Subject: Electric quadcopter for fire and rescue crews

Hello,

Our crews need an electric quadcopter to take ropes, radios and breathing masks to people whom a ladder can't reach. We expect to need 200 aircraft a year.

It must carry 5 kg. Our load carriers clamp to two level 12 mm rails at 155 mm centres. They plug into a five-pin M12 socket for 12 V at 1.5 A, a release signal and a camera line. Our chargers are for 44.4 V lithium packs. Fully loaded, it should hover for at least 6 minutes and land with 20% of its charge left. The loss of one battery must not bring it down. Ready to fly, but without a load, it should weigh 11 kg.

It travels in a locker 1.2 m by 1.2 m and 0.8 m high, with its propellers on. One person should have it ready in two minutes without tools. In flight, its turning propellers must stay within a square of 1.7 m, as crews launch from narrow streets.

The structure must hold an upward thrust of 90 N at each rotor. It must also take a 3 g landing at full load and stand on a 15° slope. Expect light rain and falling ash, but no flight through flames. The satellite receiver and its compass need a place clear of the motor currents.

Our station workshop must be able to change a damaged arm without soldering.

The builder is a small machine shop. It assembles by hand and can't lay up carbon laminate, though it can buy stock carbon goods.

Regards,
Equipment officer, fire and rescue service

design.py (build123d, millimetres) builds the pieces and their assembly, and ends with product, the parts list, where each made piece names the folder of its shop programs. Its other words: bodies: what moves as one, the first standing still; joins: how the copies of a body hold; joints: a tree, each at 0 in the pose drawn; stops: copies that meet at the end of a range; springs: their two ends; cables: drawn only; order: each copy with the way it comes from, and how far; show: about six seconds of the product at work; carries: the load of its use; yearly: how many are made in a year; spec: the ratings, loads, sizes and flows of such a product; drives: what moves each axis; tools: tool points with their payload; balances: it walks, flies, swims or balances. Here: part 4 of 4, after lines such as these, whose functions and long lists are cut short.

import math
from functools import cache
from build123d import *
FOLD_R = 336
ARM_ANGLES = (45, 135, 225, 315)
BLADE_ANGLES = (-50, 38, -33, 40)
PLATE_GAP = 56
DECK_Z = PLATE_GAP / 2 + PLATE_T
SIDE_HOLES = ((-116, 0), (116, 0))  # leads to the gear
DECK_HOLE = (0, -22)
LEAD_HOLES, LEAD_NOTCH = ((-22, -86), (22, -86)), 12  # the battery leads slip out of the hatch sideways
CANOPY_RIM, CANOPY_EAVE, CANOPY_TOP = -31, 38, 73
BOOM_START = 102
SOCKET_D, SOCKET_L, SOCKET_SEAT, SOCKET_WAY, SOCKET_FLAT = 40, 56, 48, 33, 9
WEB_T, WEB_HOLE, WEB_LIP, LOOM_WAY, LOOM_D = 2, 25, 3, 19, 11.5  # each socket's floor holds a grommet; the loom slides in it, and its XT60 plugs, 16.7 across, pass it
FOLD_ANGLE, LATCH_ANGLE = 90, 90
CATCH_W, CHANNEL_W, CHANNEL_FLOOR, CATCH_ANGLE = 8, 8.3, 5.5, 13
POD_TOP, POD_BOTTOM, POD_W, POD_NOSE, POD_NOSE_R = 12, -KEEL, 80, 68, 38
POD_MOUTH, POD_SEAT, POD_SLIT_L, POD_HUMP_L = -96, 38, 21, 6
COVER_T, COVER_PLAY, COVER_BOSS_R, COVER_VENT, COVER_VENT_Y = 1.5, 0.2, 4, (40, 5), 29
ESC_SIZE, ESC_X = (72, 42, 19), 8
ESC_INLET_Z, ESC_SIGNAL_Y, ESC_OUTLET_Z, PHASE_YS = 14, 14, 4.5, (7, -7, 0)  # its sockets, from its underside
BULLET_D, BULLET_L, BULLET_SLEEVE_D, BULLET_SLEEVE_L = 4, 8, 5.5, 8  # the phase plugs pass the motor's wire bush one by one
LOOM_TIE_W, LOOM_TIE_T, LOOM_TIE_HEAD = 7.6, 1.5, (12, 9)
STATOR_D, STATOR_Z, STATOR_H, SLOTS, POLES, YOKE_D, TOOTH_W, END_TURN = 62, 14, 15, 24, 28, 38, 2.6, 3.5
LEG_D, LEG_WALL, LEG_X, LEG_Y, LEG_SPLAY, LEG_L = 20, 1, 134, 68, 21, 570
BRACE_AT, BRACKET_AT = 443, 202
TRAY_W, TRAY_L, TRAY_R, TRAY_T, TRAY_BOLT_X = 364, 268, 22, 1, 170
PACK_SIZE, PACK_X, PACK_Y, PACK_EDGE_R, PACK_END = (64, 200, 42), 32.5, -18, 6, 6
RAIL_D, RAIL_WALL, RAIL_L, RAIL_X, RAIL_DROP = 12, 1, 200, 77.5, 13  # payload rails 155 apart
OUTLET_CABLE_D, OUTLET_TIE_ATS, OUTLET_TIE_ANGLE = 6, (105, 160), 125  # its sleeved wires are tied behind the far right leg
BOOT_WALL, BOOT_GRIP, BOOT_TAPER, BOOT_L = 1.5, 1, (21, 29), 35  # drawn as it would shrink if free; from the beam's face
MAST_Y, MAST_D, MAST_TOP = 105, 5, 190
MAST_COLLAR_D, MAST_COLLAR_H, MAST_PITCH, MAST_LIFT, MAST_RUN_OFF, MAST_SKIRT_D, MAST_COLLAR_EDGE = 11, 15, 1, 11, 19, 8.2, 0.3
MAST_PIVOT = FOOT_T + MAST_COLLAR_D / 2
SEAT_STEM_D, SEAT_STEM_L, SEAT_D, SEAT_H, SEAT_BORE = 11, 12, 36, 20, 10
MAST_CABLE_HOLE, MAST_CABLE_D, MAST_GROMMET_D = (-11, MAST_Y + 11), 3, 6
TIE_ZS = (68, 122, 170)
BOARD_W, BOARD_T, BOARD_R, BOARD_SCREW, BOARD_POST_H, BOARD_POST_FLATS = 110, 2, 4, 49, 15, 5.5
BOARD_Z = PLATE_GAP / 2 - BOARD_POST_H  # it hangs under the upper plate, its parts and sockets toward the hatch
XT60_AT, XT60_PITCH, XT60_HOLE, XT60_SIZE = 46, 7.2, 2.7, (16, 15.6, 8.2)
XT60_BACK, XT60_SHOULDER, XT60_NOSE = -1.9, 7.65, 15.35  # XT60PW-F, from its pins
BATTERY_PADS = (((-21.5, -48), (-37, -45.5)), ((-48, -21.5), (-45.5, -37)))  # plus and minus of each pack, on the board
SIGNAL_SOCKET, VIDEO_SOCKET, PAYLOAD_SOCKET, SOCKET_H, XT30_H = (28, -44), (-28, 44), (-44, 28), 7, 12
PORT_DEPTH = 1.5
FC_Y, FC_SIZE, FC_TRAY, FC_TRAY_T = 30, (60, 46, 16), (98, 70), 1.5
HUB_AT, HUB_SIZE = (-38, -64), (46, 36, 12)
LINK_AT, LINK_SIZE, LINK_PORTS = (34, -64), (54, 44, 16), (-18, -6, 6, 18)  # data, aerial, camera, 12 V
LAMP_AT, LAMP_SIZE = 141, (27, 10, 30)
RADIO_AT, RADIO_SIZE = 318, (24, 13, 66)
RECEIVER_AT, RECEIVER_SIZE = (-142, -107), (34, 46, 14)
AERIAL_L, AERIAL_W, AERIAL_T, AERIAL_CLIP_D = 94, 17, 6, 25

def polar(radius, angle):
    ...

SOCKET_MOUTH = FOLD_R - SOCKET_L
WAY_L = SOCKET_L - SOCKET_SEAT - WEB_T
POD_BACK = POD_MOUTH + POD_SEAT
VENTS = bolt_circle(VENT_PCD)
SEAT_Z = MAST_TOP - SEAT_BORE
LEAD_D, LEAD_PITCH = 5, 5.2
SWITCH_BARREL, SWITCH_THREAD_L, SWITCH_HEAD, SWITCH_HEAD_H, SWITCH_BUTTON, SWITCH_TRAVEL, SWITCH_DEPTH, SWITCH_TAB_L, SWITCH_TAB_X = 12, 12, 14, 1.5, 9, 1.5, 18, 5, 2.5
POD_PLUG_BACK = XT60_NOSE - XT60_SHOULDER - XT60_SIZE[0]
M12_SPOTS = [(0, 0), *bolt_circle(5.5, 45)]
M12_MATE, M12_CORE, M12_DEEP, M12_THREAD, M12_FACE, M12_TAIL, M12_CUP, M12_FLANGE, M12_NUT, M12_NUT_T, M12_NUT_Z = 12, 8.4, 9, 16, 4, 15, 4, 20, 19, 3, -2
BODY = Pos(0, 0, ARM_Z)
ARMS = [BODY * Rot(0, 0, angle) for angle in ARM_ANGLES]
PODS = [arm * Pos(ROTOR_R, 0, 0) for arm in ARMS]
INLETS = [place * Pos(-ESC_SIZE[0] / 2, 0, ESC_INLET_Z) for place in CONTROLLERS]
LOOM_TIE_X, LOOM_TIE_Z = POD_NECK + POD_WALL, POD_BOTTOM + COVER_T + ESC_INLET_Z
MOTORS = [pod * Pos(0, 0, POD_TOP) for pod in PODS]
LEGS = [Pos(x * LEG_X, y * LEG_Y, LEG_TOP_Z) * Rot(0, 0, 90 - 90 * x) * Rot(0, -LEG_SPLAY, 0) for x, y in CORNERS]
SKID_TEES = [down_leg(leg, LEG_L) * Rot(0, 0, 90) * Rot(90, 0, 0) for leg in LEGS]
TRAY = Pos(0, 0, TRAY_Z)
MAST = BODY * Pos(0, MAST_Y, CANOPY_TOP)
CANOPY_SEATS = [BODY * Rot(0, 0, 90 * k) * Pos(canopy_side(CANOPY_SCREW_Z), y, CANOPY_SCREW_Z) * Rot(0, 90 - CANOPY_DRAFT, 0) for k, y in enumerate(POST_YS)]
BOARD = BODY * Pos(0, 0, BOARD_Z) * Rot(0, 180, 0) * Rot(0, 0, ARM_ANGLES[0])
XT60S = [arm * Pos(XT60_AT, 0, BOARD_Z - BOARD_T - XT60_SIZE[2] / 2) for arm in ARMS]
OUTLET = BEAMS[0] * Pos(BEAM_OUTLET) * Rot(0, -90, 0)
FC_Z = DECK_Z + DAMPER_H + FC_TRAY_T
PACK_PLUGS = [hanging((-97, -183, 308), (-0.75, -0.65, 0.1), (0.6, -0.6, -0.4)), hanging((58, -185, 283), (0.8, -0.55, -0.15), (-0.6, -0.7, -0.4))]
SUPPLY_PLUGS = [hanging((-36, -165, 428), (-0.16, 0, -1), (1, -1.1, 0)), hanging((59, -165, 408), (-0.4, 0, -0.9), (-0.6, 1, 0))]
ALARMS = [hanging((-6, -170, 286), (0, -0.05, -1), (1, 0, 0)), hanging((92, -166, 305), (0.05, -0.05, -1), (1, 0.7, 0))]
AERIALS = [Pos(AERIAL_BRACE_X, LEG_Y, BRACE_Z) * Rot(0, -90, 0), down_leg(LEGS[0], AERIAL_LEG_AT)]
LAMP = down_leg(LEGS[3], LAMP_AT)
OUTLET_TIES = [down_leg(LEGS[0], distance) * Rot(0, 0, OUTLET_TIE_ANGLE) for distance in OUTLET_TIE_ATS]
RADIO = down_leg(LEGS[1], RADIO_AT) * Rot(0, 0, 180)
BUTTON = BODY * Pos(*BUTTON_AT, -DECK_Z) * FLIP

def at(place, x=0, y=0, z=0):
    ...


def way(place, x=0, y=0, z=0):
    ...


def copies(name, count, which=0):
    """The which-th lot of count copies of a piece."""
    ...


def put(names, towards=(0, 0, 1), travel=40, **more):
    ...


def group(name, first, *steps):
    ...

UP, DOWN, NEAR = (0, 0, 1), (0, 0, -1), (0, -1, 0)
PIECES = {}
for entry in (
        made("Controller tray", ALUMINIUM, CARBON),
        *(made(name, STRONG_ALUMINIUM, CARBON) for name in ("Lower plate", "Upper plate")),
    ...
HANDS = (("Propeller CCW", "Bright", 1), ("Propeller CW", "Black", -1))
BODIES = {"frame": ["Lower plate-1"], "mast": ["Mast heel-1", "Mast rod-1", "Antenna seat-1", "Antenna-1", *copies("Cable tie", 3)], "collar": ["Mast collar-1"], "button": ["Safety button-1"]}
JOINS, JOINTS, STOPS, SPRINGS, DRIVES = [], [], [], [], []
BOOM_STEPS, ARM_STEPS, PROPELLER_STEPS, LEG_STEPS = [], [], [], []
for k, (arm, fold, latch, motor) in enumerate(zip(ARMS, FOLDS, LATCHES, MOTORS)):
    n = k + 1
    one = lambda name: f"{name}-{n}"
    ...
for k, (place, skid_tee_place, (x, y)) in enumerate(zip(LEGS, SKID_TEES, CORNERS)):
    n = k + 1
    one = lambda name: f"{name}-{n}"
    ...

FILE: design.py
JOINS += [
    *([part, seat, "glue"] for part, seat in (  # on double-sided foam tape
        ("Pad-1", "Tray-1"), ("Receiver-1", "Tray-1"), ("Flight controller-1", "Controller tray-1"), ("Bus hub-1", "Upper plate-1"), ("Video link-1", "Upper plate-1"),
        ("Status lamp-1", "Leg-4"), ("Telemetry radio-1", "Leg-2"))),
    ["Socket boot-1", "Payload socket-1", "press"],  # shrunk on
    *([part, "Power board-1", "solder"] for part in copies("Shunt", 2)),
    *([tie_copy, "Leg-1", "tie"] for tie_copy in copies("Leg tie", 2)),
    ["Socket insert-1", "Payload socket-1", "press"], ["Telemetry aerial-1", "Brace-1", "snap"], ["Video aerial-1", "Leg-1", "snap"],
    *([nut, "Lower plate-1", "press"] for nut in copies("Clinch nut", 4)), *([part, "Hatch-1", "snap"] for part in copies("Small grommet", 2, 2)),
    ["Mast pin-1", "Mast foot-1", "press"], ["Mast rod-1", "Mast heel-1", "glue"], ["Antenna seat-1", "Mast rod-1", "glue"], ["Antenna-1", "Antenna seat-1", "glue"],
    *([washer, post_copy, "glue"] for washer, post_copy in zip(copies("Rubber washer", 4), copies("Canopy post", 4))),
    ["Mast grommet-1", "Canopy-1", "snap"], *([tie_copy, "Mast rod-1", "tie"] for tie_copy in copies("Cable tie", 3)),
    *([f"Grommet-{k + 1}", "Lower plate-1" if k < 2 else "Upper plate-1", "snap"] for k in range(5)),
    *([ball, plate, "snap"] for ball in copies("Damper", 4) for plate in ("Upper plate-1", "Controller tray-1")),
    *([band, held, "tie"] for band in copies("Strap", 2) for held in ("Tray-1", *copies("Pack", 2)))]  # drawn tight and shut by hook and loop
JOINTS += [
    {"name": "mast fold", "type": "hinge", "on": "frame", "moves": "mast", "at": at(MAST, 0, 0, MAST_PIVOT), "axis": [-1, 0, 0], "range": [-87, 90],
     "after": {"mast collar": 360 * MAST_LIFT / MAST_PITCH}, "holds_by": ["Mast collar-1", "Mast foot-1"]},
    {"name": "mast collar", "type": "screw", "on": "mast", "moves": "collar", "at": at(MAST), "axis": list(UP), "pitch": MAST_PITCH, "range": [0, 360 * MAST_RUN_OFF / MAST_PITCH], "comes_out": True},
    {"name": "safety button", "type": "slide", "on": "frame", "moves": "button", "at": at(BUTTON, 0, 0, SWITCH_HEAD_H), "axis": list(UP), "range": [0, SWITCH_TRAVEL]}]
STOPS.append({"joint": "mast collar", "at": 0, "between": ["Mast collar-1", "Mast foot-1"]})

ORDER = [
    {"put": ["Lower plate-1"]}, put(copies("Grommet", 2) + copies("Clinch nut", 4), UP, 10), put(["Safety switch-1", "Safety button-1"], DOWN, 30), put("Switch nut-1", UP, 25),
    put(copies("Leg socket", 4), DOWN, 10), put(copies("Leg screw", 16), UP, 15),
    put(copies("Canopy post", 4), UP, 10), put(copies("Post screw", 4), DOWN, 12), *(put(f"Rubber washer-{k + 1}", way(seat, 0, 0, 1), 5) for k, seat in enumerate(CANOPY_SEATS)),
    *BOOM_STEPS,
    group("deck", "Upper plate-1", put(copies("Grommet", 5)[2:], UP, 10), put(copies("Board post", 4), DOWN, 10), put(copies("Board screw", 4), UP, 10),
          put(copies("Damper", 4), UP, 10), put("Controller tray-1", UP, 10), put(["Flight controller-1", "Bus hub-1", "Video link-1"], UP, 10)),
    put("@deck", UP, 10), put(copies("Post screw", 4, 1), UP, 12), put(copies("Clamp bolt", 16), UP, 70), put(copies("Clamp nut", 16), DOWN, 60),
    *(step for first, _ in LEG_STEPS for step in first),
    put(copies("Brace", 2), NEAR, 25), put("Skid-1", way(SKID_TEES[0], 0, 0, 1), 25), put("Skid-2", way(SKID_TEES[1], 0, 0, 1), 25),
    *(step for _, second in LEG_STEPS for step in second),
    *ARM_STEPS,
    group("board", "Power board-1", put(copies("Arm socket", 4) + copies("Shunt", 2), DOWN, 10)),
    put("@board", DOWN, 55), put(copies("Board screw", 4, 1), DOWN, 50),
    *({"put": [f"Arm plug-{k + 1}"], "path": [way(place, 10), [0, 0, -22], way(place, -25), [0, 0, -30]]} for k, place in enumerate(ARMS)),
    group("hatch", "Hatch-1", put(copies("Small grommet", 2, 2), UP, 10), {"put": copies("Lead tie", 2), "in_place": "tied"}),
    put("@hatch", DOWN, 15), put(copies("Hatch screw", 4), DOWN, 10),
    group("tray", "Tray-1", put(["Pad-1", "Receiver-1"], UP, 10)), {"put": ["@tray"], "path": [[0, 0, -25], [0, -TRAY_L, 0]]},
    group("near beam", "Tray beam-2", put(copies("Small grommet", 2, 1), NEAR, 10)),
    group("cradle", "Tray beam-1", put(["Payload socket-1", "Socket insert-1", "Socket contacts-1"], NEAR, 25), put("Socket nut-1", (0, 1, 0), 22), put("Socket boot-1", (0, 1, 0), 20),
          put(copies("Small grommet", 2), NEAR, 10), put(copies("Payload rail", 2), NEAR, 50), put("@near beam", NEAR, 50),
          put(copies("Rail pin", 2), (1, 0, 0), 25), put(copies("Rail pin", 2, 1), (-1, 0, 0), 25)),
    put("@cradle", DOWN, 30), put(copies("Tray bolt", 4), DOWN, 30), put(copies("Tray nut", 4), UP, 20), {"put": copies("Leg tie", 2), "in_place": "tied"},
    put("Status lamp-1", NEAR, 15), put("Telemetry radio-1", way(RADIO, 0, -1), 15), put("Telemetry aerial-1", way(AERIALS[0], -1), 25), put("Video aerial-1", way(AERIALS[1], -1), 25),
    group("canopy", "Canopy-1", put(["Mast foot-1", "Mast grommet-1"], UP, 10), put(copies("Foot screw", 4), UP, 15), put(copies("Rubber washer", 4, 2), DOWN, 10), put(copies("Foot nut", 4), DOWN, 10),
          put("Collar ring-1", UP, 12), put("Mast heel-1", UP, 12), put("Mast pin-1", (1, 0, 0), 12), put("Mast collar-1", UP, 30), put("Mast rod-1", UP, 15), put("Antenna seat-1", UP, 15), put("Antenna-1", UP, 10),
          {"put": copies("Cable tie", 3), "in_place": "tied"}),
    put("@canopy", UP, CANOPY_TOP - CANOPY_RIM), *(put(part, way(seat, 0, 0, 1), 14) for k, seat in enumerate(CANOPY_SEATS) for part in (f"Rubber washer-{k + 5}", f"Canopy screw-{k + 1}")),
    *PROPELLER_STEPS,
    *(put([f"Pack-{n}", f"Pack end-{n}"], NEAR, TRAY_L) for n in (1, 2)), {"put": copies("Strap", 2), "in_place": "wound"},
    *(put([f"Supply plug-{n}", f"Supply sleeve-{n}"], NEAR, 30) for n in (1, 2)), put(copies("Pack plug", 2) + copies("Cell alarm", 2), NEAR, 30)]


def route(place, *points, body="frame"):
    return [(body, Vector(at(place, *point))) for point in points]


def cable(d, colour, stations):
    """A cable through stations; at each it heads from the one before to the one after."""
    spans = [(b - a).normalized() for (_, a), (_, b) in zip(stations, stations[1:])]
    heads = [(a + b).normalized() for a, b in zip(spans[:1] + spans, spans + spans[-1:])]
    return {"d": d, "finish": f"{colour} rubber", "through": [[body, list(point), list(head)] for (body, point), head in zip(stations, heads)]}


FLOOR = Pos()
PORT_Z, PORT_FRONT, PORT_BACK = FC_Z + FC_SIZE[2] / 2, FC_Y - FC_SIZE[1] / 2, FC_Y + FC_SIZE[1] / 2
HUB, LINK = BODY * Pos(*HUB_AT, DECK_Z + HUB_SIZE[2] / 2), BODY * Pos(*LINK_AT, DECK_Z + LINK_SIZE[2] / 2)
HUB_PORT, LINK_PORT, RECEIVER_PORT = (size[1] / 2 - PORT_DEPTH for size in (HUB_SIZE, LINK_SIZE, RECEIVER_SIZE))
SERVICE_COIL = [(122 + 10 * k, *polar(12, 180 + 90 * k)) for k in range(8)]  # in the boom's root, over 70 longer than straight: a fold draws out 48
PHASE_BEND = 9.5
LOOM_START = 226  # braided sleeve from here into the pod, stiff enough to push the wires back into the boom
front_port = lambda x: route(BODY, (x, PORT_FRONT + PORT_DEPTH, PORT_Z), (x, PORT_FRONT - 4, PORT_Z))
back_port = lambda x: route(BODY, (x, PORT_BACK - PORT_DEPTH, PORT_Z), (x, PORT_BACK + 6, PORT_Z))
down_hole = lambda hole, x, y, z=DECK_Z: route(BODY * Pos(hole[0] + x, hole[1] + y, z), (0, 0, 3), (0, 0, -5))
down_side = lambda side, x, y: down_hole(SIDE_HOLES[side], x, y) + down_hole(SIDE_HOLES[side], x, y, -PLATE_GAP / 2)
from_board = lambda socket, height=SOCKET_H: route(BOARD * Pos(*socket, BOARD_T + height), (0, 0, 0), (0, 0, 4))
link_port = lambda k, x=0: route(LINK, (LINK_PORTS[k] + x, LINK_PORT, 0), (LINK_PORTS[k] + x, LINK_PORT + 6, 0))


def through_fold(k, y, z):
    """The stretch that lies in the sleeve."""
    return (route(ARMS[k], (LOOM_START, y, z), (SOCKET_MOUTH, y, z), (FOLD_R - WAY_L - WEB_T, y, z))
            + route(ARMS[k], (FOLD_R + WAY_L + WEB_T, y, z), (FOLD_R + SOCKET_L, y, z), body=f"arm {k + 1}")
            + route(PODS[k], *((x, y, LOOM_TIE_Z + z) for x in (POD_MOUTH, POD_BACK, LOOM_TIE_X + LOOM_TIE_W)), body=f"arm {k + 1}"))


def down_arm(k, y, lift, *end):
    """Through boom, fold, tube and pod to the speed controller's inlet."""
    return (route(ARMS[k], (BOOM_START, y, lift + 2), *((x + 1.5 * y, coil_y, coil_z) for x, coil_y, coil_z in SERVICE_COIL)) + through_fold(k, y * 2 / 3, lift - 0.6)
            + route(INLETS[k], *end, body=f"arm {k + 1}"))


# Rails. The plugs hang apart, as they do between flights: they are the isolator.
#   44.4 V (50.4 full): two packs in parallel, each by its XT90, 10 AWG and its own 100 A fuse at the board's inlet; either keeps the aircraft in hover. Loaded hover, at 16.4 kg, takes 60 A in all: 6.4 minutes to a reserve of 20%.
#     A shunt behind each fuse gives the flight controller that pack's current; when one pack is lost, it holds the total under 90 A.
#     Full thrust, twice the take-off weight, takes 160 A: 80 A through each 90 A plug.
#     Each motor: 80 A speed controller in its pod, set to draw 40 A at most through its shunt and a 12 AWG loom with an XT60 at each end; three 14 AWG phase wires with bullet plugs; throttle from the flight controller. No brakes, no encoders.
#     That gives the peak of 4 N m up to 3600 rpm and 2.9 N m at 5000 rpm, where the propeller takes 2.5 N m and lifts 85 N.
#   5 V 3 A: converter on the board, behind a 2 A fuse; with the current and voltage signals to the flight controller, which feeds GNSS and compass, receiver, radio, hub and lamp.
#   12 V 3 A: second converter and fuse; video link with its fan, 0.5 A, and the payload's socket beside the rails, 1.5 A.
#     An electronic circuit breaker switches that socket off above 2 A, within microseconds: the video link keeps its supply.
#     That socket also has the release signal from the flight controller, and the video link's camera input; release and camera come with the payload.
#     The braces leave 116 between them: a wider load hangs on a line from its release.
#   The safety button is an input of the flight controller, and cuts the four throttle outputs. Each pack has its cell alarm, which hangs on its balance lead.
CABLES = []
for k, (port, spot) in enumerate(((13.5, (4, 2.3)), (-4.5, (-4, 2.3)), (-13.5, (-4, -2.3)), (22.5, (4, -2.3)))):
    plug_end, over_board = XT60_SHOULDER + XT60_SIZE[0], BOARD_Z + 4
    CABLES += [cable(4.5, colour, route(XT60S[k], (plug_end, y, 0), (plug_end + 6, y, 0)) + down_arm(k, y, 0, (POD_PLUG_BACK, y, 0))) for colour, y in (("red", -XT60_PITCH / 2), ("black", XT60_PITCH / 2))]
    CABLES.append(cable(2.5, "white", front_port(port) + route(BODY, ((port + spot[0]) / 2, DECK_HOLE[1] + spot[1] + 7, PORT_Z - 3)) + down_hole(DECK_HOLE, *spot)
                        + route(BODY * Pos(DECK_HOLE[0] + spot[0], DECK_HOLE[1] + spot[1]) * Rot(0, 0, ARM_ANGLES[k]), (12, 0, over_board + 1)) + route(ARMS[k], (66, 0, over_board)) + down_arm(k, 0, 3.5, (-12, 5, 4.5), (-7, ESC_SIGNAL_Y - 2, 2.5), (PORT_DEPTH, ESC_SIGNAL_Y, 0))))
    CABLES.append(cable(LOOM_D, "black", through_fold(k, 0, 0)))
    outlet, low, vent = ESC_X + ESC_SIZE[0] / 2 + BULLET_SLEEVE_L, POD_BOTTOM + COVER_T + ESC_OUTLET_Z, VENTS[2][0]  # the phase wires double back over the controller, so that the cover can be let down
    bight = [polar(PHASE_BEND, angle) for angle in range(-90, 91, 30)]
    CABLES += [cable(3, colour, route(PODS[k], (outlet, plug, low), *((outlet + 2 + out, plug, low + PHASE_BEND + up) for out, up in bight), (outlet - 8, plug, 3.5), (vent + x + 18, 2 * y, 2), (vent + x + 9, y, 2),
                                      (vent + x, y, POD_TOP - 1), (vent + x, y, POD_TOP + 3), (vent + x, y, POD_TOP + STATOR_Z - END_TURN), body=f"arm {k + 1}"))
               for colour, plug, (x, y) in zip(("red", "yellow", "blue"), PHASE_YS, ((2, 1.7), (2, -1.7), (-1, 0)))]

SUPPLY_HANGS = (((-33, -158, 490), (-35, -132, 520), (-26, -99, 528)), ((61, -160, 470), (46, -138, 515), (28, -99, 528)))
POWER_HANGS = (((-56, -124, 380), (-66, -142, 372), (-76, -160, 345)), ((11, -124, 380), (5, -143, 366), (4, -156, 334), (24, -170, 303)))
BALANCE_HANGS = (((-10, -124, 390), (-12, -148, 382), (-15, -163, 347)), ((56, -124, 390), (69, -146, 383), (82, -160, 352)))
for k in range(2):
    for pole, y, pad in zip((2 * k - 1, 1 - 2 * k), (-3, 3), BATTERY_PADS[k]):  # each lead is a sleeved pair: plus, then minus
        side, hole = Pos(LEAD_PITCH / 2 * pole, 0, 0), BODY * Pos(*LEAD_HOLES[k], -DECK_Z)
        CABLES.append(cable(LEAD_D, "black", route(SUPPLY_PLUGS[k], (0, y, 0), (-14, y, 0)) + route(side, *SUPPLY_HANGS[k]) + route(side * hole, (0, 0, -6), (0, 0, 6))
                            + from_board(pad, 0)[::-1]))
        x, _, z = POWER_HANGS[k][0]
        CABLES.append(cable(LEAD_D, "black", route(side, (x, PACK_Y - PACK_SIZE[1] / 2, z), *POWER_HANGS[k]) + route(PACK_PLUGS[k], (-6, y, 0), (0, y, 0))))
    x, _, z = BALANCE_HANGS[k][0]
    CABLES.append(cable(6, "black", route(FLOOR, (x, PACK_Y - PACK_SIZE[1] / 2, z), *BALANCE_HANGS[k]) + route(ALARMS[k], (-8, 0, 3), (0, 0, 3))))

MAST_SIDE = polar(MAST_D / 2 + MAST_CABLE_D / 2 + 0.1, 135)
by_mast = lambda z, out=0: (MAST_SIDE[0] - out, MAST_SIDE[1], z)
OUTLET_RUN = [  # from the plate's grommet down behind the far right leg, and round the tray's edge into the boot
    *route(BODY * Pos(SIDE_HOLES[1][0] - 3, SIDE_HOLES[1][1], -PLATE_GAP / 2), (0, 0, 3), (0, 0, -8), (6, 22, -40), (22, 58, -66)),
    *(station for place in OUTLET_TIES for station in route(place, *((LEG_D / 2 + OUTLET_CABLE_D / 2 + gap, 0, z) for gap, z in ((1, 16), (0.1, 5), (0.1, -2), (0.5, -9))))),
    *route(LEGS[0], (-12, 20, -200)), *route(TRAY, (192, 104, -11), (176, 118, -17), (148, 120, -17), (130, 111, -17)), *route(OUTLET, (0, 0, -BOOT_L - 2), (0, 0, -BOOT_TAPER[1]))]
CABLES.append(cable(OUTLET_CABLE_D, "black", OUTLET_RUN))  # the sleeve round the payload's four wires
to_outlet = lambda k: OUTLET_RUN + route(OUTLET * Pos(*M12_SPOTS[k + 1], -M12_TAIL - M12_CUP), (0, 0, -3), (0, 0, 0))
CABLES += [
    cable(3, "black", from_board(SIGNAL_SOCKET) + route(BODY, (-62, -15, -10), (-77, -20, 4), (-62, -21, 19), (-14, -19, 18)) + down_hole(DECK_HOLE, 0, 4.6)[::-1] + route(BODY, (2, -10, PORT_Z - 3))
          + front_port(4.5)[::-1]),  # 5 V and battery sensing
    *(cable(1.8, colour, from_board((VIDEO_SOCKET[0] + x, VIDEO_SOCKET[1])) + route(BODY, (64, 8 + x, -8), (104, x - 3, 8)) + down_hole(SIDE_HOLES[1], 0, x - 4)[::-1] + route(BODY, (102, x - 10, 45), (68, x - 24, 42))
            + link_port(3, -x)[::-1]) for colour, x in (("red", 1.25), ("black", -1.25))),  # 12 V
    *(cable(1.8, colour, from_board((PAYLOAD_SOCKET[0], PAYLOAD_SOCKET[1] + y), XT30_H) + route(BODY, (64, y - 9, -13), (104, y - 4, -13)) + to_outlet(k))
      for k, (colour, y) in enumerate((("red", 2.5), ("black", -2.5)))),  # 12 V for the payload
    cable(1.8, "white", back_port(4.5) + route(BODY, (16, 73, PORT_Z + 7), (42, 81, 50), (82, 65, 46), (110, 24, 43)) + down_hole(SIDE_HOLES[1], -2, 0) + to_outlet(2)),  # its release
    cable(1.8, "grey", link_port(2) + route(BODY, (62, -19, 43), (101, -4, 45)) + down_hole(SIDE_HOLES[1], 1, 0) + to_outlet(3)),  # its camera, coaxial
    cable(2.5, "black", front_port(-22.5) + route(HUB, (12, 24, 0), (12, HUB_PORT, 0))),  # bus
    cable(2.5, "black", route(HUB, (0, HUB_PORT, 0), (0, 22, 0)) + route(BODY, (-27, -34, 44), (8, -33, 44)) + link_port(0)[::-1]),  # data to the video link
    *(cable(1.5, "black", route(BUTTON, (x, 0, -SWITCH_DEPTH - SWITCH_TAB_L), (x, 0, -SWITCH_DEPTH - 20)) + route(BODY, (12 + x / 2, 104, DECK_Z), (20 + x / 2, 80, PORT_Z - 2)) + back_port(22.5 + x / 2)[::-1])
      for x in (-SWITCH_TAB_X, SWITCH_TAB_X)),  # safety button
    cable(MAST_CABLE_D, "black", back_port(-4.5) + route(BODY, (6, 76, 55), (28, 92, 52), (30, 114, 44), (8, 122, 42)) + route(BODY * Pos(*MAST_CABLE_HOLE, CANOPY_TOP), (0, 0, -6), (0, 0, 4))
          + route(MAST, by_mast(TIE_ZS[0] - 4), by_mast(TIE_ZS[0] + 5), by_mast(95, 7), by_mast(TIE_ZS[1] - 3), by_mast(TIE_ZS[1] + 6), by_mast(TIE_ZS[2] - 3), by_mast(TIE_ZS[2] + 3),
                  (-6, 12, SEAT_Z + 7), (-8, 20, SEAT_Z + SEAT_H + 1.5), body="mast")),  # GNSS and compass, with a bight for folding the mast and lifting the canopy
    cable(2.5, "black", back_port(-22.5) + route(BODY, (-40, 72, 47), (-78, 58, 46), (-108, 14, 45)) + down_side(0, 0, -3) + route(LEGS[2], (-22, -22, -60), (-20, -16, -140))
          + route(TRAY * Pos(*RECEIVER_AT, RECEIVER_SIZE[2] / 2), (-4, 44, 14), (0, 28, 0), (0, RECEIVER_PORT, 0))),  # receiver
    *(cable(1.5, "grey", route(TRAY * Pos(RECEIVER_AT[0] + x, RECEIVER_AT[1] - RECEIVER_SIZE[1] / 2, RECEIVER_SIZE[2] / 2), (0, 0, 0), (0, -4, 0), (-1, -14, -10), (-3, -20, -39))) for x in (-8, 0)),  # its aerials
    cable(2.5, "black", back_port(-13.5) + route(BODY, (-36, 78, 48), (-80, 63, 46), (-110, 20, 45)) + down_side(0, 0, 3) + route(LEGS[1], (-16, 18, -70), (-11, 13, -150))
          + route(RADIO, (9, -18, RADIO_AT - BRACKET_AT), (0, -16, RADIO_SIZE[2] / 2 + 12), (0, -16, RADIO_SIZE[2] / 2))),  # telemetry radio
    cable(2.5, "black", route(RADIO, (0, -16, -RADIO_SIZE[2] / 2), (0, -16, -RADIO_SIZE[2] / 2 - 12)) + route(AERIALS[0], (40, -20, 30), (16, -22, 10), (2, -19, 1), (0, -AERIAL_CLIP_D / 2, 0))),  # its aerial
    cable(2.5, "black", link_port(1) + route(BODY, (54, -15, 43), (100, 1, 45)) + down_side(1, 2, 4) + route(LEGS[0], (-14, -22, -62), (2, -13, -130), (9, -12, -BRACKET_AT), (8, -8.5, -320), (10, -11, -BRACE_AT))
          + route(AERIALS[1], (3, -11, AERIAL_W / 2 + 9), (3, -11, AERIAL_W / 2 + 1.5))),  # video aerial
    cable(2.5, "black", back_port(13.5) + route(BODY, (24, 70, PORT_Z + 4), (42, 76, 49), (80, 62, 46), (112, 20, 44)) + down_side(1, 4, 0) + route(LEGS[3], (-20, 24, -58), (-15, 0, -88), (-6, -14, -110))
          + route(LAMP, (0, -15, LAMP_SIZE[2] / 2 + 4), (0, -15, LAMP_SIZE[2] / 2)))]  # status lamp

every = lambda joint, value: {f"{joint} {k + 1}": value(k) for k in range(4)}
spin = lambda turns: every("rotor", lambda k: HANDS[k % 2][2] * 360 * turns)
parked = lambda turns: every("rotor", lambda k: HANDS[k % 2][2] * 360 * turns + (ARM_ANGLES[k] - BLADE_ANGLES[k]) % 180 - 90)

product = {
    "name": "Fire rescue quadcopter",
    "yearly": 200,
    "pieces": PIECES,
    "bodies": BODIES,
    "joins": JOINS,
    "joints": JOINTS,
    "stops": STOPS,
    "springs": SPRINGS,
    "drives": DRIVES,
    "tools": [{"on": "Payload rail-1", "at": at(TRAY, 0, 0, -TRAY_T - RAIL_DROP), "payload_kg": 5}],
    "balances": True,
    "cables": CABLES,
    "order": ORDER,
    "show": [
        {"move": spin(1), "seconds": 1},
        {"move": spin(6), "seconds": 2.5, "steady": True},
        {"move": parked(7), "seconds": 1},
        {"move": every("catch", lambda k: CATCH_ANGLE), "seconds": 0.3},
        {"move": every("latch", lambda k: LATCH_ANGLE), "seconds": 0.5},
        {"move": every("fold", lambda k: FOLD_ANGLE), "seconds": 1.5}],
    "carries": [{"on": copies("Payload rail", 2), "newtons": 49}],
    "spec": {
        "grams": 11000,
        "volts": 44.4,
        "loads": [{"on": f"Motor base-{k + 1}", "newtons": 90, "way": list(UP), "at": at(motor)} for k, motor in enumerate(MOTORS)]},
}
